Hi, an integrator we work with has a customer who sprays car trim by hand in a small booth. They need a five-axis automatic spray painting machine with its own spindle conveyor, so that one person can hang parts at the front while others are painted. Plan on 60 a year, each fitted to its site by the integrator. I'd like the build cost near €12,000.

The parts are ABS strips, up to 340 mm long, 40 wide and 55 deep, 250 g each. A clip on the back grips a tongue 36 mm wide and 1.5 mm thick. We need 300 an hour, hung upright between 1.0 and 1.7 m above the floor. Parts turn at up to 120 rpm while they're sprayed, but must stand still in front of the operator. The guns have to coat the faces and both ends, the upper ends from straight above, at 100 to 200 mm distance. Passes run at up to 500 mm/s, with 250 mm of sideways sweep. Allow 3 kg for guns.

The booth gives us 2.0 m width, 1.6 m depth and 2.3 m height. The operator stands in front and the extraction wall is behind, so no spray toward the operator. Keep it under 450 kg, and two people must be able to move it in without a forklift. There's 220 V single phase with 3 kW to spare, and air at 6 bar. Paint is solvent-based and comes from an air-driven pump outside, which we have to switch. The booth has a door switch and an airflow switch, two contacts each: with the door open or the extraction off, nothing may move or spray. If the power fails, the guns must not drop.

## Design

**What the booth and the parts fix**

300 parts an hour is 8 parts every 96 s. Spray must travel rearward, so the guns stand behind the parts being loaded and in front of those being painted. Solvent and drips will reach everything below the guns.

**Getting the guns between two rows of parts**

1. **The gun column stands inside the conveyor loop.** A column behind the loop would be easier to reach, but it would spray toward the operator.

2. **The loop is a rounded rectangle of 08B chain, not a round table.** Gun bars end 334 mm from the column's centre. The rectangle puts the side spindles 661 mm out; loaded fixtures are 310 mm across, so they reach in to 506 mm and leave 172 mm of traverse each way. A round table with the same rear pair puts the side spindles only 509 mm out and leaves about 20 mm, too little for a 250 mm sweep. Stock chain and sprockets also suit the cost better than a large ring bearing.

3. **Eight spindles in four pairs, four parts on each.** The chain has 352 pitches and a stud at every eleventh, so 32 stations at 139.7 mm. Spindles of a pair stand three stations apart, 419 mm. Round a corner that shrinks to 333 mm, still 23 mm more than a fixture. Two stations (279 mm) would collide. A quarter turn is 1,118 mm, about 3 s at 380 mm/s, and brings eight parts. The machine comes with eight fixtures, one for each spindle; with six, every fourth turn would bring none.

**Carrying tall, spinning parts on a chain**

4. **Guides take the weight; the chain only pulls.** Each spindle cup has a 64 mm flange that slides in HDPE guides under stainless keepers. At the corners it rides between two rings on the sprocket. On the straight runs, the 0.4 mm play under the keepers lets the top of a part lean about 6 mm, which spraying tolerates. It leans more round the corners, where nothing is sprayed.

5. **12 mm stainless rods in two 6001 bearings.** The worst case is two neighbouring parts missing at 120 rpm: 1.41 × 0.25 kg × 0.13 m × (12.6 rad/s)² = 7 N, 563 mm above the upper bearing. With the offset weight that is 4.5 N m, or 27 MPa in the rod.

6. **One flat belt spins six spindles; rubber pads hold the front two.** A motor on each spindle would need power on a moving loop. Sprung rollers press the belt on each wheel with 50 N. At a friction of 0.6 that is 30 N × 24 mm = 0.7 N m. Six spindles need 180 N × 85 mm = 15 N m; the worm gear motor gives 41 N m. The price is slip: parts spin but are not clocked.

7. **The index drive is the same gear motor.** On a 121 mm radius, 41 N m pulls 338 N. Allowing 40 kg sliding at a friction of 0.3, the chain needs 118 N between stations. The sprung arms' push comes on top at the start, where the drive's peak of 70 N m gives 577 N; that start is to be tested.

8. **The rear track moves back with both rear axles.** Two jack screws give 14 mm, so 28 mm of chain, or 0.6% wear.

**Five gun and part axes without a heavy head**

9. **Sideways travel sits under the deck.** On the head, another slide would reverse with every vertical pass, above wet parts. Below, it carries about 60 kg but reverses less often. Its 400 W servo and 20 mm lead screw give 355 N, so 5.9 m/s². That acceleration tips the column with about 160 N m; blocks 120 mm apart share it at some 670 N each. Two legs rise through slots in a drained well, with coamings above and moving shutters below.

10. **Reach and lift share one extruded module.** It is 124 mm wide, with two size 15 rails and a 16 mm rolled ball screw. One die, carriage and end block serve both axes, which helps the cost. Reach is 500 mm. Guns pointing down need about 240 mm of it, counted from the front stop, to stand over the near parts' upper ends. Posts of 40 mm stop the column, with its lift motor, about 10 mm short of loaded front fixtures.

11. **Lift is 604 mm, with a 750 W braked servo.** It gives 670 N against 118 N for a 12 kg head. The brake has 3.2 N m; the head needs 118 N × 20 mm / 2π = 0.38 N m. The motor stands beside the screw on a 1:1 toothed belt, so a broken belt would let the head down.

12. **Four guns tilt together by ±90°.** Two parallel guns serve each spindle; toed in by 15°, they would stay that far off vertical over the upper ends. With 3 kg at the nozzles' 92 mm radius, tilt needs 2.7 N m and has 11 N m. The geared motor's brake holds 0.3 × 50 × 30/26 = 17 N m.

**Keeping paint away from electricity**

13. **Control gear has the left bay; paint and air have the right.** A welded drip tray and corner roof cover the controls, a partition closes them off, and clean air flushes the bay. Booth switches are in series with both stop-button channels. These stop the axes and shut the guns, then remove drive torque, open two contactors and set the brakes.

14. **Lines run through three drag chains.** Eleven enter the first, eight go on to the column and four reach the head. Paint and air then divide at a manifold with a cock for each.

**Making 60 a year**

- Frame: 40 × 40 × 2 mm stainless 304 tube, sawn and TIG-welded in a jig. Painted steel is cheaper, but solvent attacks paint, so it is kept to the foot plates, corner plates and slide bed, below the decks. Rivet nuts give thin walls a full thread.
- Decks, doors, panels, guards, rim plates: stainless sheet, laser cut, then folded or rolled where needed. Press tools would not pay at this volume.
- Slide bed: 12 mm steel, with three grooves milled in one set-up to align rails and screw. It is bolted on, so welding cannot pull it out of line.
- Module bodies: 6063 extrusion, rail seats milled.
- Carriages, legs, housings, beam, cheeks: 6061, milled.
- Cups, hubs and pins: turned free-cutting steel. Axles and drive shafts: turned C45.
- Rim-pin feet: turned acetal, so the station sensor sees only the steel spindle flanges.
- Guides: HDPE bar, mitred and milled.
- Bought: servos, gearboxes, rails, ball screws, chain, sprockets, belts, bearings, guns, valves, drag chains and controls.

**Assembly and service**

1. Weld the frame with partition, drip tray and three tracks; fit feet and castors.
2. Bolt on the bed and build the traverse.
3. Fit take-up, guides, corner wheels, chain, spindles, keepers and spin belt.
4. Slide in the control and air plates; hang the doors.
5. Fit panels, decks, rim plates and collars.
6. Add the reach module, column, head and their drag chains; draw in the lines.
7. Fit buttons, pendant and fixtures; test earthing, then stops; only then set the keep-out zones and test these at low speed.

Doors lift off. One nipple behind the rear panel greases the traverse. Fixtures come off their rods with one screw.

**Check against the brief**

The changes asked for below are not yet in the model that follows; the lift-screw brake, the operator's guarding and the explosion protection hold up its release.

- Width 2.0 m: met, 1,700 mm.
- Depth 1.6 m: met, about 1,360 mm from pendant to guns at full reach.
- Height 2.3 m: met, 2,021 mm with the head at the top; the longer lift stroke asked for below may add 220 mm at most.
- Mass 450 kg: met by estimate, 336 kg; to be weighed.
- Moving in: met; four 120 kg castors, good for 480 kg, carry its 336 kg once the feet are raised.
- Parts at 1.0 to 1.7 m: met, 1,140 to 1,480 mm.
- Part clip: met; each fixture arm ends in a 36 × 1.5 mm fork.
- 300 parts an hour: met; the eight fixtures supplied fill every spindle and give 8 parts every 96 s, with 93 s left for spraying. Six would give 225 an hour. The paint recipe is to be tested.
- Spin 120 rpm, front pair still: met, about 150 rpm available.
- Spray distance 100 to 200 mm: met, up to 227 mm at the faces and 115 mm above the upper ends. The longer reach posts asked for below may take at most 25 mm of the first.
- Upper ends from straight above: met; the guns are parallel, so at 90° of tilt all four point straight down. The coating there and on the faces is to be tested.
- Lower ends: missed, with the coating to be tested; they face down, but get level or downward spray, and none from below. Below a certain height the hoses lie on a drag chain, with the nozzles still 46 mm above the parts' lower ends. Tilting 15° down lands the spray 57 mm lower from 150 mm away; otherwise the reach must stand still. The fixtures must hold the parts higher, and the lift's stroke grow by as much at its upper end only, so the guns can spray these ends from below; the height, 220 mm more at most to stay within 1.7 m, and the hoses' way past the spinning fixtures have to be worked out.
- Passes at 500 mm/s: missed with level guns over about the lowest 18 mm of the parts, where the slow-down sensor, 38 mm before the stop, holds the lift to 150 mm/s. The higher fixtures must also lift the parts out of that stretch. Met above that (1,500 rpm at the screw). Film thickness at the lower ends is to be tested. Screw whirl is also to be worked out and tested on the longer screw that the added lift stroke needs, at 1,500 rpm. At the lift's 800 mm/s setting, 2,400 rpm, the full 220 mm more would fail: from thrust bearing to nut, 982 mm of screw with a root of about 13.5 mm allows only 15.1 × 10⁷ × 13.5 / 982² = 2,110 rpm. That setting must come down or the screw be thicker.
- Sweep 250 mm: about 310 mm beside loaded side fixtures, by estimate; to be tested with hoses.
- Guns 3 kg: met, about 2.9 kg with their air caps.
- 220 V, 3 kW: motors at full rating plus the 24 V supply total 2,570 W before losses, which leaves 430 W for them. That is not shown to be enough; the draw over a full cycle is to be worked out, then measured.
- Air at 6 bar and pump switching: provided; flow at the guns to be tested.
- Booth interlock: met by the circuit; to be proved on site.
- Loading while others are painted: missed as delivered. The layout allows it, but nothing guards the operator's hands from the column, which comes within about 10 mm of the front fixtures, or from the indexing loop. The machine needs a fixed screen between the front fixtures and the column, which also covers the reach module's front end, and a light curtain that stops only the loop, with the start button outside it. Longer reach posts must make room for the screen; its ends beside the spinning side pairs, and the curtain's place in the 240 mm of booth depth left, have to be worked out.
- Guns held at power failure: met, with the belt risk above. A spring-set brake on the lift screw, tripped by a belt-break switch, must catch the head; its torque has to be worked out.
- No spray toward the operator: met; tilt ends at ±90°, with stops 4° beyond. The controller must be set to open the gun valves only with the guns facing rearward, down or, for the lower ends, straight up.
- €12,000: not costed; bought parts have to be quoted and made parts priced before release. Shared modules, rolled screws, stock chain and no press tools serve it.

Two limits remain. The head can hit rear fixtures at long reach and side fixtures at the ends of the traverse, so the controller must be set to refuse moves into keep-out zones, which cover the loaded fixtures' way round the loop. The control bay is flushed but not sealed, so it is not explosion-protected, and neither are the motors and sensors in the spray area: safety with solvent relies on the booth's extraction, and the integrator must assess each site. The control gear must move outside the booth, and all electrics left inside must be certified for its explosion zone; the motors' size and the price have to be worked out.

design.py (build123d, millimetres) builds the pieces and their assembly, and ends with product, the parts list, where each made piece names the folder of its shop programs. Its other words: bodies: what moves as one, the first standing still; joins: how the copies of a body hold; joints: a tree, each at 0 in the pose drawn; stops: copies that meet at the end of a range; couples: gears, screws, belts and cables; cables: drawn only; order: each copy with the way it comes from, and how far; show: about six seconds of the product at work; slings: cloth or cord fast to two bodies; yearly: how many are made in a year; spec: the ratings, loads, sizes and flows of such a product; drives: what moves each axis; tools: tool points with their payload. Part 1 of 6:

FILE: design.py
"""Five-axis spray painting machine: a gun column on an X-Y slide inside a chain loop of spinning fixtures."""

import math
from contextlib import contextmanager, nullcontext
from functools import cache
from itertools import count

from build123d import *


# Base
BASE_W, BASE_D, BASE_CUT = 1700, 1300, 45
DECK_Z = 800
BAND_Z, SEAM_X, SEAM_GAP = 610, 525, 0.5
SKIN, DOOR_T, PANEL_T, HEAVY_T = 1.5, 1.2, 1.0, 2.0
UNDER_DECK = DECK_Z - SKIN
TUBE, TUBE_WALL, TUBE_R = 40, 2, 3
POST_X, POST_Y = 762, 615
SILL_Z, LINTEL_Z, TOP_Z = 130, 620, UNDER_DECK - TUBE / 2  # middles of the three rings of rails
FRAME_BOTTOM, FLOOR_Z, BED_Z = SILL_Z - TUBE / 2, SILL_Z + TUBE / 2, LINTEL_Z + TUBE / 2
LONG_RAIL, SIDE_RAIL = 2 * POST_X - TUBE, 2 * POST_Y - TUBE
FRONT_Y = -POST_Y - TUBE / 2
BEAM_Y, JOIST_X, TRAY_BEAM = 200, 420, 600
JOIST = POST_Y - BEAM_Y - TUBE
FOOT_PLATE, FOOT_T, CASTOR_AT = 160, 12, 72  # each castor swivels clear of its levelling foot
RIVET_D, RIVET_L, RIVET_THREAD = 6, 10.5, 6  # M4 rivet nuts give tubes and sheets a full thread
LARGE_RIVET_D, LARGE_RIVET_L, LARGE_RIVET_THREAD = 11, 17, 10  # M8
PANEL_SCREWS_X, PANEL_SCREWS_Y = (-690, -380, -70, 70, 380, 690), (-540, 0, 540)
APRON_SCREW_X, HOOD_SCREWS_X, HOOD_SCREWS_Y, TRAY_SCREWS_Y = 505, (545, 720), (-560, -190, 190, 560), (-280, 0, 280)
SEAM_STRAP, SEAM_SCREWS, SEAM_STRAP_Z = (29, 22), (19, 10), 18
WELL_W, WELL_D, WELL_Z = 506, 936, 755
COAMING_H, WELL_DRAIN, DRIP_DRAIN, DRAIN_BORE, DRAIN_L = 10, (200, 350), (350, -540), 8, 26
DRIP_Z, DRIP_X, DRIP_Y = LINTEL_Z - 16, JOIST_X - TUBE / 2, (TUBE / 2 - POST_Y, -BEAM_Y - TUBE / 2)  # the drip tray's top and edges
NAME_PLATE, NAME_PLATE_AT, NAME_PLATE_SCREWS = (150, 90), (626, 720), (136, 76)

# Front: doors, button box and pendant
DOOR_GAP, DOOR_LIP, DOOR_SWING = 3, 20, 195
DOOR_W, DOOR_H = POST_X - TUBE - 2 * DOOR_GAP, LINTEL_Z - SILL_Z - TUBE - 2 * DOOR_GAP
DOOR_X, DOOR_Z = POST_X / 2, (LINTEL_Z + SILL_Z) / 2
HINGE_X, HINGE_Y, HINGE_PITCH, HINGE_D, HINGE_H = POST_X - TUBE / 2 - DOOR_GAP / 2, FRONT_Y - 6, 172, 12, 46
HINGE_PIN = 10  # a door rises 13 before it meets the band
LATCH_AT, LATCH_HOLE = (55, 430), (22, 74)
CAM_L, CAM_T, CAM_PLAY, CAM_SQUARE = 33, 3, 0.5, 8
DISPLAYS_X, DISPLAY_Z, DISPLAY_HOLE = (-562, -358), 420, (62, 82)
ISOLATOR_AT, ISOLATOR_HOLE = (-190, 420), 22.5
GAUGES_X, GAUGE_Z, REGULATOR_Z, GAUGE_HOLE, REGULATOR_HOLE = (290, 380, 470, 560), 484, 378, 41, 30.5
GAUGE_SCREWS = 52
BOX_W, BOX_D, BOX_H, BOX_FOOT, BOX_Y, BUTTON_CABLE_Y = 546, 64, 60, 16, -POST_Y, -590
BUTTON_PITCH, BUTTON_HOLE = 62.5, 22.5  # IEC 60947-5-1 panel hole
BUTTONS_X = [(k - 3.5) * BUTTON_PITCH for k in range(8)]
BOX_SCREW_X = BOX_W / 2 + BOX_FOOT / 2 + 1
MESSAGE_HOLE, MESSAGE_FRAME, MESSAGE_T, MESSAGE_Z = (520, 36), 4, 12, 30
PENDANT_X, PENDANT_TOP, HOOK_W, HOOK_H, HOOK_SCREWS = -376, 847, 158, 34, 134
CLIP_W, HOOK_NOTCH = 60, 10  # the pendant's clip sits in a notch of the hook
INLETS_Y = {"tray drain": -500, "air": -440, "paint": -380, "pump air": -320, "well drain": WELL_DRAIN[1]}  # in the right panel
MAINS_Y, INLET_Z, INLET_HOLE, INLET_TAIL = -500, 240, 20.5, 22  # the mains come in on the left
BOOTH_Y = -440  # beside them, the socket for the booth's door and airflow switches

# Chain loop: ISO 606 08B-1 chain on four wheels
CHAIN_PITCH, WHEEL_TEETH, PITCHES_X, PITCHES_Y = 12.7, 60, 85, 61
WHEEL_R = CHAIN_PITCH / 2 / math.sin(math.pi / WHEEL_TEETH)
CORNER_X, CORNER_Y = PITCHES_X * CHAIN_PITCH / 2, PITCHES_Y * CHAIN_PITCH / 2
LOOP_X, LOOP_Y = CORNER_X + WHEEL_R, CORNER_Y + WHEEL_R
STUD_EVERY, FIRST_STUD, SPINDLE_STATIONS = 11, 6, (2, 5, 10, 13, 18, 21, 26, 29)
STATION_PITCH = STUD_EVERY * CHAIN_PITCH
CHAIN_Z, CHAIN_H, CHAIN_W, CHAIN_INNER, ROLLER_D, WHEEL_T = 690, 17, 11.8, 7.8, 8.5, 7.2
CHAIN_TOP, WHEEL_Z = CHAIN_Z + CHAIN_H, CHAIN_Z + (CHAIN_H - WHEEL_T) / 2
STUD = 4  # the thread on an extended 4.45 pin
CARRIER_D, CARRIER_T, CARRIER_CHAMFER, CARRIER_LIFT = 64, 6, 1.5, 0.4  # the flange on each stud, and its play under the keepers
KEEPER_Z, KEEPER_T, KEEPER_GAP, KEEPER_SCREW_Y, KEEPER_PITCH = CHAIN_TOP + CARRIER_T + CARRIER_LIFT, 3, 35, 41, 170
RING_STEP_D, RING_BORE, RING_SCREWS, CARRIER_RING_D, KEEPER_RING_D = 174, 136, 156, 228, 205
TRACK_LONG, TRACK_SHORT, TRACK_W, TRACK_TOP = 900, 594, 100, BED_Z + TUBE
GUIDE_H, GUIDE_PLAY, GUIDE_SHORT_OF, CHAIN_SLOT, CHAIN_FLOOR = KEEPER_Z - TRACK_TOP, 0.6, 62, 16, CHAIN_Z - 1
GUIDE_LONG, GUIDE_SHORT = 2 * (CORNER_X - GUIDE_SHORT_OF), 2 * (CORNER_Y - GUIDE_SHORT_OF)  # on the chain's line
STATION_SENSOR_Y = 22
CHAIN_TAKE_UP, TAKE_UP_T, JACK_X, JACK_Z, JACK_LUG_T = 14, 6, 400, BED_Z + TUBE / 2, 8  # 28 mm of chain, which is renewed at 0.6% of wear
CORNER_PLATE_W, CORNER_PLATE_T = 130, 10
HUB_Z, HUB_H, HUB_D, HUB_SPIGOT, HUB_SCREWS, STEM_D = 680, 32, 80, 50, 66, 20
BELT_Z, BELT_W, BELT_T, PULLEY_Z, PULLEY_H, PULLEY_D = 735, 15, 2, 732.5, 20, 170
IDLER_D, IDLER_L, IDLER_HUB, BELT_BITE = 22, 22, 12, 0.2
SPRUNG_L, SPRUNG_D, SPRUNG_H, SPRUNG_T, SPRUNG_Y, SPRUNG_Z, SPRUNG_SHELF = 80, 35, 55, 6, 70, 676, (36, 8)
TENSIONER_AT, TENSIONER_ANGLE = (385, 154), 170  # from the middle of the front run
STEM_TOP = PULLEY_Z + PULLEY_H - 0.5
WORM_H, WORM_BORE, WORM_PILOT, WORM_SCREWS = 74, 18, 60, 75  # size 040 worm gearbox
KEY, KEY_SEAT, KEY_DEPTH = 6, 3.5, 2.8  # DIN 6885 key for shafts of 17 to 22
KEYS = {3: (1.8, 1.4), 4: (2.5, 1.8), KEY: (KEY_SEAT, KEY_DEPTH)}  # by width: depth in the shaft and in the hub
HUB_KEY, KEY_BACK, SET_SCREW_BACK = 20, 12, 5  # a small wheel's key, and how far it and its set screw lie from the hub's end

# Rim and spindles
GUARD_OFFSET, RIM_Z, RIM_W, RIM_LAP, RIM_T, RIM_HOLE, RIM_SLOT = 35, 836, 90, 30, 1.2, 12.6, (-9, 2)
GUARD_H = RIM_Z - DECK_Z - 1.5  # the plates run clear of the guards
LIP_SLOT = 22  # the guards' lips leave a slot that the plates cover all round, on the corners too
SHAFT_D, ROD_TOP, PIN_D = 12, 1125, 16
CUP_D, CUP_H, CUP_FLOOR, SPIN_WHEEL_D, SPIN_WHEEL_Z, SPIN_WHEEL_L, SPIN_WHEEL_SKIRT = 34, 44, 12, 48, 730, 46, 24
FOOT_BORE, FOOT_HUB_D, FOOT_H = 14, 24, 20  # under a rim pin
CUP_TOP = CHAIN_TOP + CUP_H
COLLAR_D, COLLAR_H, COLLAR_Z, COLLAR_SCREW = 32, 30, 839.5, 10
FIXTURE_D, FIXTURE_WALL, FIXTURE_Z, FIXTURE_TOP, THUMB_Z = 18, 2.8, 942, 1365, 978
RING_D, RING_RIM, RING_Z = 160, 13, 951
STAR_Z, STAR_ARM, STAR_H, STAR_BEND, FORK_L, FORK_H = 1284, 98, 22, 30, 48, 36
WORK_L, WORK_RISE = 340, 26
SPINDLE_ANGLES, COLLAR_ANGLES = (8, 352, 20, 30, 0, 0, 50, 345), (200, 190, 235, 270, 0, 215, 240, 320)

# Slides: one aluminium module for reach and lift; its screw, bearings and nut serve the traverse too
MODULE_W, MODULE_WALL, MODULE_SIDE, MODULE_FLOOR, MODULE_GUTTER = 124, 4, 52, 6, 8
RAIL_U, RAIL_SEAT, RIB_W, MOUNT_U, PORT_Z = 39, 28, 18, 53, 20
SCREW_Z, SCREW_D, LEAD = 31, 16, 20
BLOCK_TOP, PLATE_TOP, WING_TOP, WING_IN, WING_SCREW_U = 56, 66, 80, 46, 54
CARRIAGE_L, BLOCK_S, WING_SCREWS = 126, 31.5, (31, 56)
DOWEL, DOWEL_L, DOWEL_SLOT = 5, 20, 7  # one dowel of a pair stands in a hole, the other in a slot
END_H, IDLE_L, LIP, HOUSING_L, CAP_W, CAP_T, CAP_SCREWS = 68, 18, 2, 69, 40, 5, 38
THRUST_L = LIP + 16
MOTOR_FLANGE, HOUSING_NOSE, COUPLING_BORE, COUPLING_AT, COUPLING_SCREWS = 14, (42, 46), 34, 25, (10, (31, 50))
BUFFER_L, BUFFER_Z, BUFFER_PITCH, SENSOR_Z, COVER_W, COVER_SCREW_U = 20, 61, 15, 44, 88, 36
COVER_T = 4  # each cover spans its module from end block to end block, clear of the carriage
MODULE_BUFFERS, TRAVERSE_BUFFERS = 3, 5  # 4 J each; at full speed the reach brings 8 J, the lift 10 J and the traverse 20 J
# Each end has two sensors. The first holds the slide to 150 mm/s (it needs 25 mm at most for that) and is its home; the second
# stops it within the 3 mm that are left before the buffers
SENSOR_GAP, LIMIT_AT, SLOW_AT, BLOCK_SHORT_OF = 1.5, 3, 38, 12
NUT_BLOCK, NUT_D, NUT_SCREWS, NUT_S = (40, 46, 44), 28, 38, -18  # DIN 69051 flanged ball nut
NUT_BLOCK_SCREWS = [(u, s) for u in (-13, 13) for s in (0, 15)]
RAILS = {  # width, height, screw, counterbore depth; block width, length, height, hole pattern, thread depth
    15: (15, 15, 4, 5.3, 34, 61.4, 28, (26, 26), 5),
    20: (20, 17.5, 5, 8.5, 44, 77.5, 30, (32, 36), 6),
}
RAIL_PITCH, SENSOR_U = 60, RAIL_U + RAILS[15][4] / 2 + SENSOR_GAP
SERVOS = {400: (60, 88, 50, 70, 5, 14, 30), 750: (80, 217, 70, 90, 6, 19, 40)}  # square, length, pilot, bolt circle, screw, shaft
FLANGE_T = 8

# Traverse (X), under the well
COLUMN_X, TRAVERSE = -10, 360
BED_T, BED_X, BED_D, BED_GROOVE, BED_BOLT_X, BED_CLAMPS = 12, (-345, 375), 460, 1.5, 315, (620, 240)
X_CARRIAGE, X_CARRIAGE_T, X_BLOCK_X, X_RAIL_L = (200, 482), 15, 60, 580
X_BLOCK_SUNK, X_NUT_SUNK = 4.5, 6.5  # counterbores for the screws of the rail blocks and of the nut block
X_FREE = TRAVERSE + X_CARRIAGE[0] + 2 * BUFFER_L
X_BASE, X_END_W, X_END_SCREW_U, X_IDLE_L, PAD_W, PAD_SHOULDER = BED_Z + BED_T - BED_GROOVE, 90, 37, 40, 28, 3
X_IDLE_BOLTS, X_HOUSING_BOLTS = (8, 24), (18, 48)
PAD_H = BLOCK_TOP - RAILS[20][6]
X_SENSORS = [(side * (X_FREE / 2 - BUFFER_L - before), y) for side, before, y in ((-1, LIMIT_AT, 52), (-1, SLOW_AT, -52), (1, SLOW_AT, -52), (1, LIMIT_AT, 52))]
LEG_Y, LEG_W, LEG_HEAD, LEG_T, LEG_SCREWS, LEG_REBATE = 235, 90, 116, 12, (-36, 0, 36), 2
LEG_Z = X_BASE + BLOCK_TOP + X_CARRIAGE_T - LEG_REBATE
SLOT_L, CABLE_SLOT, SADDLE_Y, SADDLE_T = TRAVERSE + LEG_W + 18, 16, -310, 14
SHUTTER_L, SHUTTER_Y, SHUTTER_POST, SHUTTER_POST_X = SLOT_L + TRAVERSE, (-12, 33), 30, 80
EDGE_SCREW_Z, GREASE_SCREWS, BRACKET_SCREWS, BRACKET_T = BLOCK_TOP + 6.5, 40, (-92, -72), 4
X_DRAG_W, X_DRAG_H, X_DRAG_Y, X_BEND, X_LOOP, X_FIXED, X_MOVING = 114, 27, -357, 50, -200, 0, COLUMN_X - X_CARRIAGE[0] / 2
LINES, LINE_GAP, TRAY_ENTRY_X = (7, 6, 4, 7, 6, 4, 4, 10, 5, 5, 10), 2, 200  # the diameters of all that the traverse carries, side by side
LINES_AT = [sum(LINES[:k]) + (d - sum(LINES)) / 2 + LINE_GAP * (k - (len(LINES) - 1) / 2) for k, d in enumerate(LINES)]

# Reach (Y)
REACH, Y_BASE, Y_END, Y_CARRIAGE, REACH_POST = 500, 790, 352, -140, 40  # the posts stop the column short of the loaded fixtures
Y_LENGTH = REACH + CARRIAGE_L + 2 * BUFFER_L + REACH_POST
TRAY_Y, TRAY_Z, TRAY_OUT, TRAY_SCREWS, TRAY_SCREW_Z = (-290, 330), 802.5, 184, (-260, 0, 260), 819

# Column and lift (Z)
LIFT, COLUMN_Y, COLUMN_Z, Z_LENGTH, Z_RAIL_L, HEAD_Z = 604, -150, 975, 850, 770, 1654
STOP_POST = Z_LENGTH - LIFT - CARRIAGE_L - 2 * BUFFER_L
FOOT_Z, FOOT_Y, SLAB, UPRIGHT_T = Y_BASE + WING_TOP, (-270, -72), 15, 25
FOOT_TOP, UPRIGHT_TOP, UPRIGHT_Y = FOOT_Z + SLAB, 1238, COLUMN_Y - UPRIGHT_T
UPRIGHT_SCREWS_Z, UPRIGHT_BOLT_U, SPARE_HOLES_Z, GREASE_HOLE_Z = (986, 1075, 1164), 20, (1373, 1542, 1567, 1742, 1767), 1748
RIB_U, RIB_T, RIB_Y, RIB_SCREWS_Y, RIB_SCREWS_Z = 43, 10, -262, (-248, -194), (905, 930)
SHELF_Z, SHELF_T, SHELF_W, SHELF_Y, TAKE_UP, BOX_SCREWS_Y = 950, 10, 106, -283, 2, (-272, -215)
BOX_LOW_SCREWS = [(-184, 894), (-184, 918)]
LIFT_CENTRES, LIFT_TEETH, LIFT_PULLEY_Z, TOOTH_PITCH = 110, 26, 916, 5  # HTD 350-5M belt
MOTOR_Y = COLUMN_Y + SCREW_Z - LIFT_CENTRES

# Drag chains and duct
DRAG_U, DRAG_W, DRAG_H, DRAG_LINK, TONGUE, TONGUE_T, TONGUE_SCREW_U = 138, 76, 34, 42, 36, 3, 30
REACH_BEND, REACH_LOOP_Y, REACH_FIXED_Y, REACH_MOVING_Y = 75, 120, -245, -88
LIFT_BEND, LIFT_LOOP_Z, LIFT_FIXED_Z, LIFT_MOVING_Z = 70, 1890, 1372, 1700
HEAD_Y = COLUMN_Y + WING_TOP
DUCT_Y = HEAD_Y - DRAG_H - 2 * LIFT_BEND
DUCT_Z = TRAY_Z + HEAVY_T + 2 * REACH_BEND
DUCT_W, DUCT_D, DUCT_R, DUCT_TOP, DUCT_END = 80, 42, 120, 1382, -82
STRAP_Z, STRAP_H, STRAP_T, STAY_Z, STAY_PITCH = 1348, 26, 4, 1115, 14

# Head, from the middle of the lift carriage's face
BEAM_L, BEAM_H, BEAM_T = 456, 76, 12
ARM_X, ARM_W, CHEEK_T, CHEEK_SCREW_Z, NOSE_R = 200, 56, 10, 22, 28
LINE_Y, ARM_L, ARM_SLOPE = 76, 179, 30  # HTD 480-5M belts go on 2 mm slack
ARM_IDLER_AT, ARM_IDLER_TRAVEL, ARM_IDLER_SUNK = 18, 4, 3.5  # the roller that tensions each, from the middle of the arm
BAR_Y, BAR_Z = LINE_Y + ARM_L * math.cos(math.radians(ARM_SLOPE)), -ARM_L * math.sin(math.radians(ARM_SLOPE))
BAR_L, GUN_X, GUN_Z, GUN_NOSE, NOZZLE = 268, 68, 72, 36, 57
GUN_PORTS = {"paint": (0, 24, -32), "air": (0, -28, -28)}
TILT_TEETH, TIMING_W, TIMING_T, PULLEY_L = 24, 15, 1.7, 30
GEAR_MODULE, PINION_TEETH, GEAR_TEETH, GEAR_W, GEAR_L, GEAR_X, BACKLASH = 1.5, 26, 30, 15, 24, -45, 0.1
TILT_FACE_X, TILT_BRACKET_T, TILT_SCREWS, TILT_EDGE_Z = -32, 10, 34, 21
TILT_CENTRES = GEAR_MODULE * (PINION_TEETH + GEAR_TEETH) / 2
TILT_Y = LINE_Y - TILT_CENTRES
STOP_PIN, STOP_PIN_L, STOP_SLEEVE, STOP_R, STOP_ANGLE = 8, 22, 12, 28, 119  # met 4 degrees past each end of the tilt
STOP_RING_D, STOP_RING_T, STOP_NOSE, TILT_MOTOR_L = 42, 10, (30, 12), 164
COVER_SCREWS_X, HEAD_CABLE = (-ARM_X, -140, 140, ARM_X), (152, -12)
CLAMP, CLAMP_Z, CLAMP_SCREW_X, POST_Z, POST_L = (44, 26), (-14, 24), 11, 12, 50
GUN_LUG, GUN_SCREW_Z = -36, -24  # the post's socket, under the needle
MANIFOLD_X, MANIFOLD_H, MANIFOLD_T, GALLERY_Z, PLUG_THREAD = (-230, -68), 70, 20, 14, 13
PORTS_X, COCK_X, MANIFOLD_SCREWS = (-178, -152, -126, -100), -208, ((-76, -28), (-76, 0), (-76, 28), (-194, 0))
COCK_L, COCK_STEM = 46, 26

# Control gear behind the doors
HANGER_T, HANGER_Z, PLATE_SCREWS_X = 4, 574, (-660, -62, 480, 680)
UNDER_LINTEL = LINTEL_Z - TUBE / 2
BACKPLATE_Y, BACKPLATE_TOP, BACKPLATE_X, BACKPLATE_W, AIR_PLATE_X, AIR_PLATE_W = -217, UNDER_LINTEL - 1, -391, 778, 560, 300
DRIVES_X, DRIVE_Z, DRIVE_SCREWS = [-690 + 68 * k for k in range(6)], 455, 170
CONTROLLER_AT, CONTROLLER_SCREWS, FILTER_AT, FILTER_SCREWS = (-235, 470), 130, (-120, 240), 110
BOARD_AT, BOARD, BOARD_T, BOARD_SCREWS, BOARD_POST = (-100, 460), (90, 70), 1.6, (80, 60), 8
BOARD_PLUGS = {"supply": -26, "brake": -12, "high air": 2, "low air": 16, "pump air": 30, "inputs": 11}  # along the lower edge; the inputs on the upper one
DIN_AT, DIN_L, DIN_SCREWS = (-470, 240), 480, 460
TRUNK_AT, TRUNK_L, TRUNK_SCREWS = (-420, 325), 600, 560
VALVES_AT, VALVE_SCREWS, AIR_FILTER_AT, AIR_FILTER_SCREWS = (500, 440), 110, (650, 400), 40
FLOOR_GLAND, BUTTON_GLAND, EARTH_AT, LUG_L = (-470, -560), (-60, -576), (-718, 178), 22
WALL_ENTRY, WALL_PITCH, WALL_WAYS, PURGE_AT = (-452, 200), 12, (9, 2), (-300, 560)  # in the partition between the electric and the wet bay
BOND_X, BOND_Z, POST_BOND_Z, MAIN_EARTH_AT = 650, 260, 180, (-750, -300)

# ISO metric screws and deep-groove bearings
PITCH = {3: 0.5, 4: 0.7, 5: 0.8, 6: 1.0, 8: 1.25, 10: 1.5, 12: 1.75, 16: 2.0}
CLEAR = {3: 3.4, 4: 4.5, 5: 5.5, 6: 6.6, 8: 9, 10: 11, 12: 13.5}
HEAD = {3: 5.5, 4: 7, 5: 8.5, 6: 10, 8: 13, 10: 16, 12: 18}
SINK = {4: 7.5, 5: 9.5, 6: 11, 8: 14}
KEY_SIZE = {3: 2.5, 4: 3, 5: 4, 6: 5, 8: 6, 10: 8, 12: 10}
BEARINGS = {6000: (10, 26, 8, 15.1), 6001: (12, 28, 8, 17.1), 6004: (20, 42, 12, 27)}  # bore, outside, width, inner ring
LEAD_IN, PRESS, NIP = 0.5, 0.02, 0.3  # chamfer of a seat; interference on an outer ring; gap under a cap that clamps bearings

UP, DOWN, LEFT, RIGHT, FRONT, REAR = (0, 0, 1), (0, 0, -1), (-1, 0, 0), (1, 0, 0), (0, -1, 0), (0, 1, 0)
ORIGIN, SIDES = (0, 0, 0), (-1, 1)
BASE = (Align.CENTER, Align.CENTER, Align.MIN)
CUT = Mode.SUBTRACT


# ---------------------------------------------------------------- features


def at(point, way=UP):
    """A place whose z axis points along way."""
    way = Vector(way).normalized()
    across = Vector(REAR) if abs(way.X) > 0.9 else Vector(RIGHT)
    return Plane(origin=point, x_dir=across - way * across.dot(way), z_dir=way).location


def polar(radius, angle, z=0):
    return (radius * math.cos(math.radians(angle)), radius * math.sin(math.radians(angle)), z)


def circle_of(diameter, z=0, number=4, start=45):
    return [polar(diameter / 2, start + 360 * k / number, z) for k in range(number)]


def square_of(width, height, z=0):
    return [(i * width / 2, j * height / 2, z) for i in SIDES for j in SIDES]


def block(xs, ys, zs, mode=Mode.ADD):
    """A box between two limits on each axis; one number means so much about the middle."""
    spans = [v if isinstance(v, tuple) else (-v / 2, v / 2) for v in (xs, ys, zs)]
    with Locations(tuple((a + b) / 2 for a, b in spans)):
        Box(*(abs(b - a) for a, b in spans), mode=mode)


def boss(diameter, length, points=(ORIGIN,), way=UP, mode=Mode.ADD):
    with Locations(*[at(p, way) for p in points]):
        Cylinder(diameter / 2, length, align=BASE, mode=mode)


def drill(diameter, depth, points, way=DOWN):
    boss(diameter, depth, points, way, CUT)


def tap(size, depth, points, way=DOWN):
    """A blind tapped hole, drilled three pitches deeper than its thread."""
    drill(size, depth, points, way)
    drill(size - PITCH[size], depth + 3 * PITCH[size], points, way)


def counterbore(size, depth, points, way=DOWN, sunk=None):
    """A clearance hole with room for a cap screw's head."""
    drill(CLEAR[size], depth, points, way)
    drill(SINK[size], sunk or size + 0.5, points, way)


def seat(diameter, depth, point, way=DOWN):
    """A bore with a lead-in chamfer."""
    drill(diameter, depth, [point], way)
    with Locations(at(point, way)):
        Cone(diameter / 2 + LEAD_IN, diameter / 2, LEAD_IN, align=BASE, mode=CUT)


def hexagon(across_flats):
    return outline([polar(across_flats / math.sqrt(3), 60 * k)[:2] for k in range(6)])


def outline(corners):
    """A face from its corners (x, y) or (x, y, radius)."""
    rim = []
    for before, corner, after in zip([corners[-1], *corners], corners, [*corners[1:], corners[0]]):
        p, radius = Vector(*corner[:2]), corner[2] if len(corner) > 2 else 0
        if not radius:
            rim.append((p, None, p))
            continue
        a, b = (Vector(*before[:2]) - p).normalized(), (Vector(*after[:2]) - p).normalized()
        half = math.acos(a.dot(b)) / 2
        reach = radius / math.tan(half)
        rim.append((p + a * reach, p + (a + b).normalized() * (radius / math.sin(half) - radius), p + b * reach))
    edges = []
    for (start, middle, end), (following, _, _) in zip(rim, [*rim[1:], rim[0]]):
        if middle is not None:
            edges.append(Edge.make_three_point_arc(start, middle, end))
        if (following - end).length > 1e-6:
            edges.append(Edge.make_line(end, following))
    return Face(Wire(edges))


def folded(path, thickness):
    """The section of a bent sheet that lies to the left of path; a corner is (x, y) or (x, y, inner radius)."""
    points = [Vector(*p[:2]) for p in path]
    ways = [(b - a).normalized() for a, b in zip(points, points[1:])]
    near, far = [], []
    for k, p in enumerate(points):
        a, b = ways[max(k - 1, 0)], ways[min(k, len(ways) - 1)]
        q = p + Vector(-a.Y - b.Y, a.X + b.X) * (thickness / (1 + a.dot(b)))
        inner, turn = path[k][2] if len(path[k]) > 2 else thickness, a.cross(b).Z
        radii = (0, 0) if abs(turn) < 1e-9 else (inner + thickness, inner) if turn > 0 else (inner, inner + thickness)
        near.append((p.X, p.Y, radii[0]))
        far.append((q.X, q.Y, radii[1]))
    return outline(near + far[::-1])


def prism(face, axis, start, end, mode=Mode.ADD):
    """Extrudes a face along "x" (drawn in y, z), "y" (drawn in x, z) or "z" (drawn in x, y)."""
    plane, way = {"x": (Plane.YZ, RIGHT), "y": (Plane.XZ, REAR), "z": (Plane.XY, UP)}[axis]
    extrude(Pos(Vector(way) * start) * (plane * face), amount=end - start, dir=way, mode=mode)


def turned(profile, mode=Mode.ADD):
    """Revolves corners (diameter, z) about the z axis."""
    revolve(Plane.XZ * outline([(d / 2, *rest) for d, *rest in profile]), Axis.Z, mode=mode)


def rounded(width, height, radius, x=0, y=0):
    return outline([(x + i * width / 2, y + j * height / 2, radius) for i, j in ((-1, -1), (1, -1), (1, 1), (-1, 1))])


def pan(width, height, lip, thickness):
    """A sheet, face at z = 0, with four lips folded down and relieved corners."""
    for axis, across, along in (("y", width, height), ("x", height, width)):
        section = folded([(across / 2, -lip), (across / 2, 0), (-across / 2, 0), (-across / 2, -lip)], thickness)
        prism(section, axis, 3 * thickness - along / 2, along / 2 - 3 * thickness)


def tangents(wheels):
    """The outward normal of each straight run round wheels (x, y, radius), listed anticlockwise; one that presses from outside has a negative radius."""
    return [math.degrees(math.atan2(b[1] - a[1], b[0] - a[0]) - math.acos((a[2] - b[2]) / math.dist(a[:2], b[:2])))
            for a, b in zip(wheels, [*wheels[1:], wheels[0]])]


def wrapped(wheels, extra=0):
    """The face that a taut band round the wheels encloses."""
    normals, edges = tangents(wheels), []
    on = lambda wheel, angle: Vector(*wheel[:2]) + Vector(polar(wheel[2] + extra, angle))
    for k, wheel in enumerate(wheels):
        arrive, leave = normals[k - 1], normals[k]
        wrap = (leave - arrive) % 360 - 360 * (wheel[2] < 0)
        edges.append(Edge.make_three_point_arc(on(wheel, arrive), on(wheel, arrive + wrap / 2), on(wheel, leave)))
        edges.append(Edge.make_line(on(wheel, leave), on(wheels[(k + 1) % len(wheels)], leave)))
    return Face(Wire(edges))


def band(wheels, thickness, start, end):
    prism(wrapped(wheels, thickness), "z", start, end)
    prism(wrapped(wheels), "z", start, end, CUT)


def roller(k):
    """Where roller k of the chain stands, counted anticlockwise from the left end of the front run."""
    quarter = WHEEL_TEETH // 4
    for side, (i, j, run) in enumerate(((1, -1, PITCHES_X), (1, 1, PITCHES_Y), (-1, 1, PITCHES_X), (-1, -1, PITCHES_Y))):
        if k < run + quarter:
            round_it = polar(WHEEL_R, 90 * (side - 1) + max(k - run, 0) * 360 / WHEEL_TEETH)
            before_it = polar(min(k - run, 0) * CHAIN_PITCH, 90 * side)
            return (i * CORNER_X + round_it[0] + before_it[0], j * CORNER_Y + round_it[1] + before_it[1])
        k -= run + quarter


def row(length, pitch=RAIL_PITCH, end=15):
    """Evenly spaced places along a length, about its middle."""
    gaps = int((length - 2 * end) // pitch)
    return [(k - gaps / 2) * pitch for k in range(gaps + 1)]


def both_ways(*places):
    return [side * x for x in places for side in SIDES]


CHAIN_LINKS = 2 * (PITCHES_X + PITCHES_Y) + WHEEL_TEETH
STATIONS = [roller(k) for k in range(FIRST_STUD, CHAIN_LINKS, STUD_EVERY)]
STATIONS_X = [STATIONS[k][0] for k in SPINDLE_STATIONS[:2]]  # where the two spindles of each run stand, from its middle


# ---------------------------------------------------------------- the list of pieces

PIECES = {}
STAINLESS, STEEL, TURNING_STEEL, SHAFT_STEEL = "stainless steel 304", "mild steel S235", "free-cutting steel 11SMnPb30", "steel C45"
ALUMINIUM, PROFILE, GALVANISED = "aluminium 6061-T6", "aluminium 6063-T6", "galvanised steel DX51D"
BLACK, GREY = "black plastic", "#8d9296 plastic"


def made(name, material, finish=None):
    """Lists the piece that the function below builds as made in the shop."""
    PIECES[name] = {"folder": name.lower().replace(" ", "_"), "material": material, "finish": finish or material}
    return cache


def bought(name, sold_as, material, finish=None, grams=None, threads=(), **more):
    """Lists the piece that the function below builds as bought."""
    PIECES[name] = {"bought": sold_as, "material": material, "finish": finish or material, **more}
    PIECES[name].update({key: value for key, value in (("grams", grams), ("threads", list(threads))) if value})
    return cache


def thread(size, length, points=(ORIGIN,), way=DOWN, male=False, pitch=None):
    return [{"male": male, "d": size, "pitch": pitch or PITCH[size], "from": list(p), "to": list(Vector(p) + Vector(way) * length)} for p in points]


# ---------------------------------------------------------------- frame


def square_tube(length, width=TUBE):
    """A length of frame tube along x, about its middle."""
    prism(rounded(width, TUBE, TUBE_R), "x", -length / 2, length / 2)
    prism(rounded(width - 2 * TUBE_WALL, TUBE - 2 * TUBE_WALL, TUBE_R - TUBE_WALL), "x", -length / 2, length / 2, CUT)


def tube_holes(face, places):
    return [Vector(x, 0, 0) + Vector(face) * TUBE / 2 for x in places]


def frame_tube(length, face=UP, places=()):
    """A tube with holes for rivet nuts along one face."""
    with BuildPart() as part:
        square_tube(length)
        if places:
            drill(RIVET_D, TUBE_WALL, tube_holes(face, places), -Vector(face))
    return part.part


def keeper_screws(length, z=0):
    return [(x, y, z) for x in row(length, KEEPER_PITCH) for y in both_ways(KEEPER_SCREW_Y)]


HOOK_SCREWS_X = [PENDANT_X + side * HOOK_SCREWS / 2 for side in SIDES]
TUBE_HOLES = {
    "Rear rail": (FRONT, PANEL_SCREWS_X),
    "Side rail": (FRONT, PANEL_SCREWS_Y),
    "Floor beam": (UP, PLATE_SCREWS_X),
    "Long top rail": (UP, both_ways(APRON_SCREW_X, BOX_SCREW_X, *HOOD_SCREWS_X) + HOOK_SCREWS_X),
    "Side top rail": (UP, HOOD_SCREWS_Y),
    "Tray beam": (UP, TRAY_SCREWS_Y),
}


def rivet_nut(size, outside, length, threaded):
    with BuildPart() as part:
        turned([(size + 0.4, 0), (outside, 0), (outside, -length), (size, -length), (size, threaded - length), (size + 0.4, threaded - length)])
    return part.part


@bought("Rivet nut", "blind rivet nut M4, knurled, flush head", STAINLESS, threads=thread(4, RIVET_THREAD, [(0, 0, RIVET_THREAD - RIVET_L)]))
def make_rivet_nut():
    return rivet_nut(4, RIVET_D, RIVET_L, RIVET_THREAD)


@bought("Large rivet nut", "blind rivet nut M8, knurled, flush head", STAINLESS, threads=thread(8, LARGE_RIVET_THREAD, [(0, 0, LARGE_RIVET_THREAD - LARGE_RIVET_L)]))
def make_large_rivet_nut():
    return rivet_nut(8, LARGE_RIVET_D, LARGE_RIVET_L, LARGE_RIVET_THREAD)


@made("Corner post", STAINLESS)
def make_corner_post():
    return frame_tube(UNDER_DECK - FRAME_BOTTOM)


@made("Centre post", STAINLESS)
def make_centre_post():
    return frame_tube(LINTEL_Z - SILL_Z - TUBE - PANEL_T)


@made("Cross rail", STAINLESS)
def make_cross_rail():
    return frame_tube(LONG_RAIL)


@made("Bed beam", STAINLESS)
def make_bed_beam():
    with BuildPart() as part:
        square_tube(LONG_RAIL)
        drill(LARGE_RIVET_D, TUBE_WALL, tube_holes(UP, both_ways(BED_BOLT_X)))
    return part.part


@made("Rear rail", STAINLESS)
def make_rear_rail():
    return frame_tube(LONG_RAIL, *TUBE_HOLES["Rear rail"])


@made("Side rail", STAINLESS)
def make_side_rail():
    return frame_tube(SIDE_RAIL, *TUBE_HOLES["Side rail"])


@made("Floor beam", STAINLESS)
def make_floor_beam():
    return frame_tube(LONG_RAIL, *TUBE_HOLES["Floor beam"])


@made("Hanger", STAINLESS)
def make_hanger():
    with BuildPart() as part:
        block(TUBE, (-HANGER_T, 0), (-16, UNDER_LINTEL - HANGER_Z))
        drill(4, HANGER_T, [ORIGIN], FRONT)
    return part.part


@made("Joist", STAINLESS)
def make_joist():
    return frame_tube(JOIST)


@made("Long top rail", STAINLESS)
def make_long_top_rail():
    return frame_tube(LONG_RAIL, *TUBE_HOLES["Long top rail"])


@made("Side top rail", STAINLESS)
def make_side_top_rail():
    return frame_tube(SIDE_RAIL, *TUBE_HOLES["Side top rail"])


@made("Tray post", STAINLESS)
def make_tray_post():
    return frame_tube(UNDER_DECK - TUBE - BED_Z)


@made("Tray beam", STAINLESS)
def make_tray_beam():
    return frame_tube(TRAY_BEAM, *TUBE_HOLES["Tray beam"])


def track(length):
    """The tube under a guide; +y is inside the loop."""
    square_tube(length, TRACK_W)
    drill(RIVET_D, TUBE_WALL, keeper_screws(length, TUBE / 2))


@made("Long track", STAINLESS)
def make_long_track():
    with BuildPart() as part:
        track(TRACK_LONG)
    return part.part


@made("Rear track", STAINLESS)
def make_rear_track():
    """It slides back with both rear axles when its two jack screws draw it."""
    with BuildPart() as part:
        track(TRACK_LONG)
        drill(LARGE_RIVET_D, TUBE_WALL, [(x, -TRACK_W / 2, 0) for x in both_ways(JACK_X)], REAR)
        drill(CLEAR[8], TUBE_WALL, [(STATIONS_X[0], STATION_SENSOR_Y, TUBE / 2)])
        drill(8, TUBE_WALL, [(STATIONS_X[0], STATION_SENSOR_Y, -TUBE / 2)], UP)
    return part.part


@made("Short track", STAINLESS)
def make_short_track():
    with BuildPart() as part:
        track(TRACK_SHORT)
    return part.part


@made("Axle arm", STAINLESS)
def make_axle_arm():
    """Ties a rear axle, at the origin, to the end of the rear track."""
    end, side = TRACK_LONG / 2 - CORNER_X, WHEEL_R - TRACK_W / 2
    with BuildPart() as part:
        prism(outline([(26, -26, 20), (26, 26, 20), (end + 10, side), (end - 80, side), (end - 80, side - 20, 10), (-26, -26, 20)]), "z", 0, TAKE_UP_T)
        drill(CLEAR[12], TAKE_UP_T, [ORIGIN], UP)
    return part.part


@made("Jack lug", STAINLESS)
def make_jack_lug():
    with BuildPart() as part:
        prism(outline([(-20, 0), (20, 0), (20, TUBE - 4, 6), (-20, TUBE - 4, 6)]), "y", 0, JACK_LUG_T)
        drill(CLEAR[8], JACK_LUG_T, [(0, 0, JACK_Z - BED_Z)], REAR)
    return part.part


def sprung_shelf(reach):
    """Welded to a track's inner wall; a sprung arm stands on it at the origin, reach from the chain."""
    width, thickness = SPRUNG_SHELF
    with BuildPart() as part:
        prism(outline([(-width / 2, TRACK_W / 2 - reach), (width / 2, TRACK_W / 2 - reach), (width / 2, width / 2, 10), (-width / 2, width / 2, 10)]), "z", -thickness, 0)
        drill(8, thickness, [ORIGIN])
    return part.part


@made("Station shelf", STAINLESS)
def make_station_shelf():
    return sprung_shelf(SPRUNG_Y)


@made("Tensioner shelf", STAINLESS)
def make_tensioner_shelf():
    return sprung_shelf(TENSIONER_AT[1])


@made("Foot plate", STEEL, "grey paint")
def make_foot_plate():
    with BuildPart() as part:
        near, far = -TUBE / 2, FOOT_PLATE - TUBE / 2
        prism(outline([(near, near, 3), (far, near, 3), (far, TUBE, 3), (TUBE, far, 3), (near, far, 3)]), "z", -FOOT_T, 0)
        drill(16, FOOT_T, [ORIGIN])
        drill(12, FOOT_T, [(CASTOR_AT, CASTOR_AT, 0)])
    return part.part


@bought("Levelling foot", "levelling foot M16 x 100 with lock nut, 80 mm pad", "steel", "zinc steel", 450, thread(16, 22, [(0, 0, 120)], male=True))
def make_levelling_foot():
    with BuildPart() as part:
        turned([(0, 0), (80, 0), (80, 8), (30, 22), (16, 22), (16, 120), (0, 120)])
        for z in (22, FRAME_BOTTOM - FOOT_T - 13):
            prism(hexagon(24), "z", z, z + 13)
    return part.part


@bought("Castor", "swivel castor 65 mm, M12 stem, 120 kg", "steel", "dark grey paint", 550, thread(12, 12, way=UP, male=True))
def make_castor():
    with BuildPart() as part:
        turned([(0, -14), (48, -14), (48, -6), (22, -6), (22, 0), (12, 0), (12, 12), (0, 12)])
        for y in (-18, 15):
            prism(outline([(-18, -14), (18, -14), (36, -72, 6), (12, -72, 6)]), "y", y, y + 3)
        boss(65, 26, [(24, -13, -62)], REAR)
        boss(10, 36, [(24, -18, -62)], REAR)
    return part.part


def corner_plate():
    """From the joist to the side rail; the wheel's axis is the origin."""
    inner, outer = JOIST_X - TUBE / 4 - CORNER_X, POST_X - CORNER_X
    prism(rounded(outer - inner, CORNER_PLATE_W, 5, (inner + outer) / 2), "z", 0, CORNER_PLATE_T)


@made("Gearbox plate", STEEL, "grey paint")
def make_gearbox_plate():
    with BuildPart() as part:
        corner_plate()
        drill(WORM_PILOT + 0.4, CORNER_PLATE_T, [ORIGIN], UP)
        drill(CLEAR[6], CORNER_PLATE_T, circle_of(WORM_SCREWS), UP)
    return part.part


@made("Axle plate", STEEL, "grey paint")
def make_axle_plate():
    with BuildPart() as part:
        corner_plate()
        prism(rounded(CLEAR[12], CLEAR[12] + 2 * CHAIN_TAKE_UP, CLEAR[12] / 2), "z", 0, CORNER_PLATE_T, CUT)  # the axle is clamped here once the chain is taut
    return part.part


X_END_SCREWS = [(x, y) for y in both_ways(X_END_SCREW_U) for x in [s - X_FREE / 2 - X_IDLE_L for s in X_IDLE_BOLTS] + [s + X_FREE / 2 for s in X_HOUSING_BOLTS]]
BED_GROOVES = {-BEAM_Y: PAD_W + 0.05, 0: X_END_W + 0.05, BEAM_Y: PAD_W + 0.05}  # their widths, by y
BED_BOLTS = square_of(2 * BED_BOLT_X, 2 * BEAM_Y, BED_T - BED_GROOVE)


@made("Slide bed", STEEL, "grey paint")
def make_slide_bed():
    """Three grooves, milled in one set-up, line up both rails and the ball screw. It is bolted on, so no weld draws it."""
    floor = BED_T - BED_GROOVE
    with BuildPart() as part:
        prism(rounded(BED_X[1] - BED_X[0], BED_D, 10, sum(BED_X) / 2), "z", 0, BED_T)
        for x, y, _ in square_of(300, 236):
            prism(rounded(250, 96, 20, x, y), "z", 0, BED_T, CUT)
        for y, width in BED_GROOVES.items():
            block(BED_X, (y - width / 2, y + width / 2), (floor, BED_T), CUT)
        drill(5, floor, [(x, y, floor) for x in row(X_RAIL_L) for y in both_ways(BEAM_Y)])
        drill(6, floor, [(x, y, floor) for x, y in X_END_SCREWS])
        drill(8, BED_T, [(x, y, BED_T) for x, y in X_SENSORS])
        drill(CLEAR[8], floor, BED_BOLTS)
        drill(CLEAR[10], BED_T, square_of(*BED_CLAMPS, BED_T))  # to hold it on the mill's table and to lift it
    return part.part


@made("Floor", STAINLESS)
def make_floor():
    with BuildPart() as part:
        block(2 * POST_X + TUBE / 2, 2 * POST_Y + TUBE - 2 * TUBE_R, (0, PANEL_T))
        for x, y, _ in square_of(2 * POST_X, 2 * POST_Y):
            block((x - TUBE / 2 - 1, x + TUBE / 2 + 1), (y - TUBE / 2 - 1, y + TUBE / 2 + 1), (0, PANEL_T), CUT)
        drill(CLEAR[8], PANEL_T, [(x, -BEAM_Y, 0) for x in PLATE_SCREWS_X], UP)
        drill(INLET_HOLE, PANEL_T, [(*FLOOR_GLAND, 0)], UP)
    return part.part


@made("Door stop", STAINLESS)
def make_door_stop():
    with BuildPart() as part:
        block((0, 10), (0, HANGER_T), 180)
    return part.part


def entry_slot(width, length, x, y, extra=0):
    return rounded(width + extra, length + extra, 4 + extra / 2, x, y)


def tray_entry(extra=0):
    return entry_slot(20, LINES_AT[-1] - LINES_AT[0] + 20, TRAY_ENTRY_X, X_DRAG_Y, extra)


def wall_entry(extra=0):
    return entry_slot(*[WALL_PITCH * (n + 0.5) for n in WALL_WAYS], *WALL_ENTRY, extra)


WALL_HOLES = [(WALL_ENTRY[0] + WALL_PITCH * (i - (WALL_WAYS[0] - 1) / 2), WALL_ENTRY[1] + WALL_PITCH * (j - (WALL_WAYS[1] - 1) / 2))
              for j in range(WALL_WAYS[1]) for i in range(WALL_WAYS[0])]
X_TONGUE_SCREWS = [(X_FIXED + TONGUE / 2, X_DRAG_Y + u, 0) for u in both_ways(TONGUE_SCREW_U)]


@made("Drip tray", STAINLESS)
def make_drip_tray():
    """Welded tight between four tubes, under the well's front slot: it roofs the control gear and carries the traverse's drag chain."""
    with BuildPart() as part:
        block(2 * DRIP_X, DRIP_Y, (-PANEL_T, 0))
        prism(tray_entry(), "z", -PANEL_T, 0, CUT)
        drill(INLET_HOLE, PANEL_T, [(*BUTTON_GLAND, 0)])
        drill(DRAIN_BORE + 0.5, PANEL_T, [(*DRIP_DRAIN, 0)])
        drill(RIVET_D, PANEL_T, X_TONGUE_SCREWS)
    return part.part


@made("Corner roof", STAINLESS)
def make_corner_roof():
    """It lies flush between the tubes' rounded edges; the gearbox plate, welded on it, shuts its window. The origin is under the wheel."""
    lap = 0.75
    with BuildPart() as part:
        block((JOIST_X + TUBE / 2 - lap - CORNER_X, POST_X - TUBE / 2 + lap - CORNER_X), (DRIP_Y[0] - lap + CORNER_Y, DRIP_Y[1] + lap + CORNER_Y), (-PANEL_T, 0))
        prism(rounded(150, 106, 10), "z", -PANEL_T, 0, CUT)
    return part.part


@made("Partition", STAINLESS)
def make_partition():
    """Shuts the control gear off from the bay that the paint and the air run through."""
    with BuildPart() as part:
        block(PANEL_T, DRIP_Y, (FLOOR_Z + PANEL_T, DRIP_Z - PANEL_T))
        prism(wall_entry(), "x", -PANEL_T / 2, PANEL_T / 2, CUT)
        drill(8.5, PANEL_T, [(PANEL_T / 2, *PURGE_AT)], LEFT)
    return part.part


def entry_plate(slot, axis, start):
    for extra, near, far in ((1.6, -2, 0), (0, 0, PANEL_T), (1.6, PANEL_T, PANEL_T + 2)):
        prism(slot(extra), axis, start + near, start + far)


@bought("Tray entry", "snap-in cable entry plate with 11 sealing membranes", "rubber NBR", "black rubber")
def make_tray_entry():
    with BuildPart() as part:
        entry_plate(tray_entry, "z", -PANEL_T)
        for d, u in zip(LINES, LINES_AT):
            drill(d + 0.1, PANEL_T + 4, [(TRAY_ENTRY_X, X_DRAG_Y - u, 2)])
    return part.part


@bought("Wall entry", "snap-in cable entry plate with 18 sealing membranes", "rubber NBR", "black rubber")
def make_wall_entry():
    with BuildPart() as part:
        entry_plate(wall_entry, "x", -PANEL_T / 2)
        drill(7.1, PANEL_T + 4, [(PANEL_T / 2 + 2, y, z) for y, z in WALL_HOLES], LEFT)
    return part.part


@bought("Purge nozzle", "bulkhead air throttle M8 x 1 with silencer, 30 l/min, for 6 mm hose", "brass", "chrome", threads=thread(8, 10, male=True, pitch=1.0))
def make_purge_nozzle():
    """Clean air flushes the control gear's bay."""
    with BuildPart() as part:
        turned([(0, -20), (6.5, -20), (6.5, -10), (8, -10), (8, 0), (11, 0), (11, 16), (0, 16)])
        prism(hexagon(13), "z", 0, 5)
    return part.part


@bought("Drain tail", "weld-on hose tail, 8 mm bore", STAINLESS)
def make_drain_tail():
    with BuildPart() as part:
        turned([(DRAIN_BORE, 0), (18, 0), (18, -3), (10, -3), (10, 8 - DRAIN_L), (11, 8 - DRAIN_L), (9.5, -DRAIN_L), (DRAIN_BORE, -DRAIN_L)])
    return part.part


# ---------------------------------------------------------------- skin

PANEL_H = LINTEL_Z - SILL_Z + TUBE - 2 * TUBE_R


def panel(width, screws):
    prism(rounded(width, PANEL_H, 2), "z", 0, PANEL_T)
    drill(CLEAR[5], PANEL_T, [(x, z, 0) for x in screws for z in both_ways((LINTEL_Z - SILL_Z) / 2)], UP)


@made("Left panel", STAINLESS)
def make_left_panel():
    with BuildPart() as part:
        panel(2 * POST_Y, PANEL_SCREWS_Y)
        for x in row(230, 20):
            prism(rounded(6, 160, 3, x - 340), "z", 0, PANEL_T, CUT)  # cooling slots beside the drives
        drill(INLET_HOLE, PANEL_T, [(y, DOOR_Z - INLET_Z, 0) for y in (MAINS_Y, BOOTH_Y)], UP)
    return part.part


@made("Right panel", STAINLESS)
def make_right_panel():
    with BuildPart() as part:
        panel(2 * POST_Y, PANEL_SCREWS_Y)
        drill(INLET_HOLE, PANEL_T, [(y, INLET_Z - DOOR_Z, 0) for y in INLETS_Y.values()], UP)
    return part.part


@made("Rear panel", STAINLESS)
def make_rear_panel():
    with BuildPart() as part:
        panel(2 * POST_X, PANEL_SCREWS_X)
    return part.part


BAND_PATH = [(SEAM_X + SEAM_GAP, -BASE_D / 2), (BASE_W / 2 - BASE_CUT, -BASE_D / 2), (BASE_W / 2, BASE_CUT - BASE_D / 2),
             (BASE_W / 2, BASE_D / 2 - BASE_CUT), (BASE_W / 2 - BASE_CUT, BASE_D / 2), (SEAM_X + SEAM_GAP, BASE_D / 2)]
HOOD_SCREWS = [(x, y) for x in HOOD_SCREWS_X for y in both_ways(POST_Y)] + [(POST_X, y) for y in HOOD_SCREWS_Y]


def loop_end(offset, start, further=0):
    """The right end of the loop, so far outside the chain's centre line, from x = start; its rear half may lie further back."""
    x, y = LOOP_X + offset, LOOP_Y + offset
    return [(start, -y), (x, -y, WHEEL_R + offset), (x, y + further, WHEEL_R + offset), (start, y + further)]

def seam_screws(side, y):
    """The two screws of a guard's seam that lie to one side of it."""
    return [(SEAM_X + side * SEAM_SCREWS[0] / 2, y, SEAM_STRAP_Z + z) for z in both_ways(SEAM_SCREWS[1] / 2)]


@made("End deck", STAINLESS)
def make_end_deck():
    with BuildPart() as part:
        rim = [BAND_PATH[0], *[(*p, 2 * SKIN) for p in BAND_PATH[1:-1]], BAND_PATH[-1]]
        prism(outline(rim + loop_end(GUARD_OFFSET, BAND_PATH[0][0])[::-1]), "z", -SKIN, 0)
        drill(CLEAR[5], SKIN, [(x, y, 0) for x, y in HOOD_SCREWS])
    return part.part


@made("End band", STAINLESS)
def make_end_band():
    with BuildPart() as part:
        prism(folded(BAND_PATH, SKIN), "z", BAND_Z - DECK_Z, -SKIN)
        for side, way in ((-1, REAR), (1, FRONT)):
            drill(CLEAR[3], SKIN, [(NAME_PLATE_AT[0] + x, side * BASE_D / 2, NAME_PLATE_AT[1] + z - DECK_Z) for x, z, _ in square_of(*NAME_PLATE_SCREWS)], way)
    return part.part


@made("End soffit", STAINLESS)
def make_end_soffit():
    """Shuts the gap between band and frame, which leads to the chain wheels."""
    x, y, cut, inner = BASE_W / 2 - SKIN, BASE_D / 2 - SKIN, BASE_CUT - SKIN * (1 - math.tan(math.pi / 8)), POST_X + TUBE / 2 + 5
    half = [(inner, -y), (x - cut, -y, 2 * SKIN), (x, cut - y, 2 * SKIN)]
    with BuildPart() as part:
        prism(outline(half + [(u, -v, *radius) for u, v, *radius in half[::-1]]), "z", 0, SKIN)
    return part.part


@made("Outer guard", STAINLESS)
def make_outer_guard():
    with BuildPart() as part:
        prism(folded(loop_end(GUARD_OFFSET, BAND_PATH[0][0])[::-1], SKIN), "z", 0, GUARD_H - SKIN)
        for side in SIDES:
            drill(CLEAR[3], SKIN, seam_screws(1, side * (LOOP_Y + GUARD_OFFSET)), (0, side, 0))
    return part.part


@made("Outer lip", STAINLESS)
def make_outer_lip():
    """At the rear it leaves room for the chain's take-up; the left one is turned over."""
    start = BAND_PATH[0][0]
    with BuildPart() as part:
        prism(outline(loop_end(GUARD_OFFSET + SKIN, start) + loop_end(LIP_SLOT / 2, start, CHAIN_TAKE_UP)[::-1]), "z", -SKIN / 2, SKIN / 2)
    return part.part


@made("Inner lip", STAINLESS)
def make_inner_lip():
    with BuildPart() as part:
        prism(outline(loop_end(-LIP_SLOT / 2, SEAM_GAP) + loop_end(-GUARD_OFFSET - SKIN, SEAM_GAP)[::-1]), "z", -SKIN / 2, SKIN / 2)
    return part.part


@made("Seam strap", STAINLESS)
def make_seam_strap():
    """Behind the seam between a hood's guard and an apron's, it keeps the two in line."""
    with BuildPart() as part:
        prism(rounded(*SEAM_STRAP, 3), "z", 0, HEAVY_T)
        drill(3, HEAVY_T, square_of(*SEAM_SCREWS), UP)
    return part.part


@made("Inner guard", STAINLESS)
def make_inner_guard():
    with BuildPart() as part:
        path = [(*p[:2], p[2] - SKIN) if len(p) > 2 else p for p in loop_end(-GUARD_OFFSET, SEAM_GAP)]
        prism(folded(path, SKIN), "z", 0, GUARD_H - SKIN)
    return part.part


def apron(screws, further=0):
    """Band, deck, guard and lip of the front or the rear, folded from one sheet."""
    guard, lip = -LOOP_Y - GUARD_OFFSET - SKIN, -LOOP_Y - LIP_SLOT / 2 - further
    prism(folded([(lip, GUARD_H), (guard, GUARD_H), (guard, 0), (-BASE_D / 2, 0), (-BASE_D / 2, BAND_Z - DECK_Z)], SKIN), "x", -SEAM_X, SEAM_X)
    drill(CLEAR[5], SKIN, [(x, -POST_Y, 0) for x in screws])
    drill(CLEAR[3], SKIN, [(side * x, y, z) for side in SIDES for x, y, z in seam_screws(-1, guard)], REAR)


def button_slot(extra=0):
    """The way for the buttons' cables"""
    return rounded(24 + extra, 9 + extra, 4.5 + extra / 2, 0, BUTTON_CABLE_Y)


@made("Front apron", STAINLESS)
def make_front_apron():
    with BuildPart() as part:
        apron(both_ways(APRON_SCREW_X, BOX_SCREW_X) + HOOK_SCREWS_X)
        prism(button_slot(), "z", -SKIN, 0, CUT)
    return part.part


@made("Rear apron", STAINLESS)
def make_rear_apron():
    with BuildPart() as part:
        apron(both_ways(APRON_SCREW_X, BOX_SCREW_X), CHAIN_TAKE_UP)
    return part.part


@made("Inner deck", STAINLESS)
def make_inner_deck():
    with BuildPart() as part:
        prism(rounded(2 * (LOOP_X - GUARD_OFFSET), 2 * (LOOP_Y - GUARD_OFFSET), WHEEL_R - GUARD_OFFSET), "z", -SKIN, 0)
        prism(rounded(WELL_W, WELL_D, 2), "z", -SKIN, 0, CUT)
        drill(CLEAR[5], SKIN, [(x, y, 0) for x in both_ways(JOIST_X) for y in TRAY_SCREWS_Y])
    return part.part


WELL_PATH = [(-WELL_W / 2 - SKIN, UNDER_DECK - WELL_Z), (-WELL_W / 2 - SKIN, 0), (WELL_W / 2 + SKIN, 0), (WELL_W / 2 + SKIN, UNDER_DECK - WELL_Z)]
SLOT_W, SLOT_Y = LEG_T + 4 + CABLE_SLOT, LEG_Y + CABLE_SLOT / 2


@made("Well", STAINLESS)
def make_well():
    with BuildPart() as part:
        prism(folded(WELL_PATH, SKIN), "y", -WELL_D / 2, WELL_D / 2)
        for y in both_ways(SLOT_Y):
            prism(rounded(SLOT_L, SLOT_W, 2, 0, y), "z", 0, SKIN, CUT)  # for the legs
        drill(DRAIN_BORE + 0.5, SKIN, [(*WELL_DRAIN, 0)], UP)
    return part.part


@made("Well end", STAINLESS)
def make_well_end():
    with BuildPart() as part:
        prism(outline([WELL_PATH[0], *[(*p, 2 * SKIN) for p in WELL_PATH[1:3]], WELL_PATH[3]]), "y", 0, SKIN)
    return part.part


@made("Coaming", STAINLESS)
def make_coaming():
    """Two of them, welded round a slot, keep what lies in the well from running through."""
    x, y = SLOT_L / 2 + SKIN, SLOT_W / 2 + SKIN
    with BuildPart() as part:
        prism(folded([(-x, -y), (x, -y), (x, y - SKIN)], SKIN), "z", 0, COAMING_H)
    return part.part


@made("Name plate", STAINLESS, "#8a7f6c paint")
def make_name_plate():
    with BuildPart() as part:
        prism(rounded(*NAME_PLATE, 3), "z", 0, PANEL_T)
        drill(CLEAR[3], PANEL_T, square_of(*NAME_PLATE_SCREWS), UP)
    return part.part
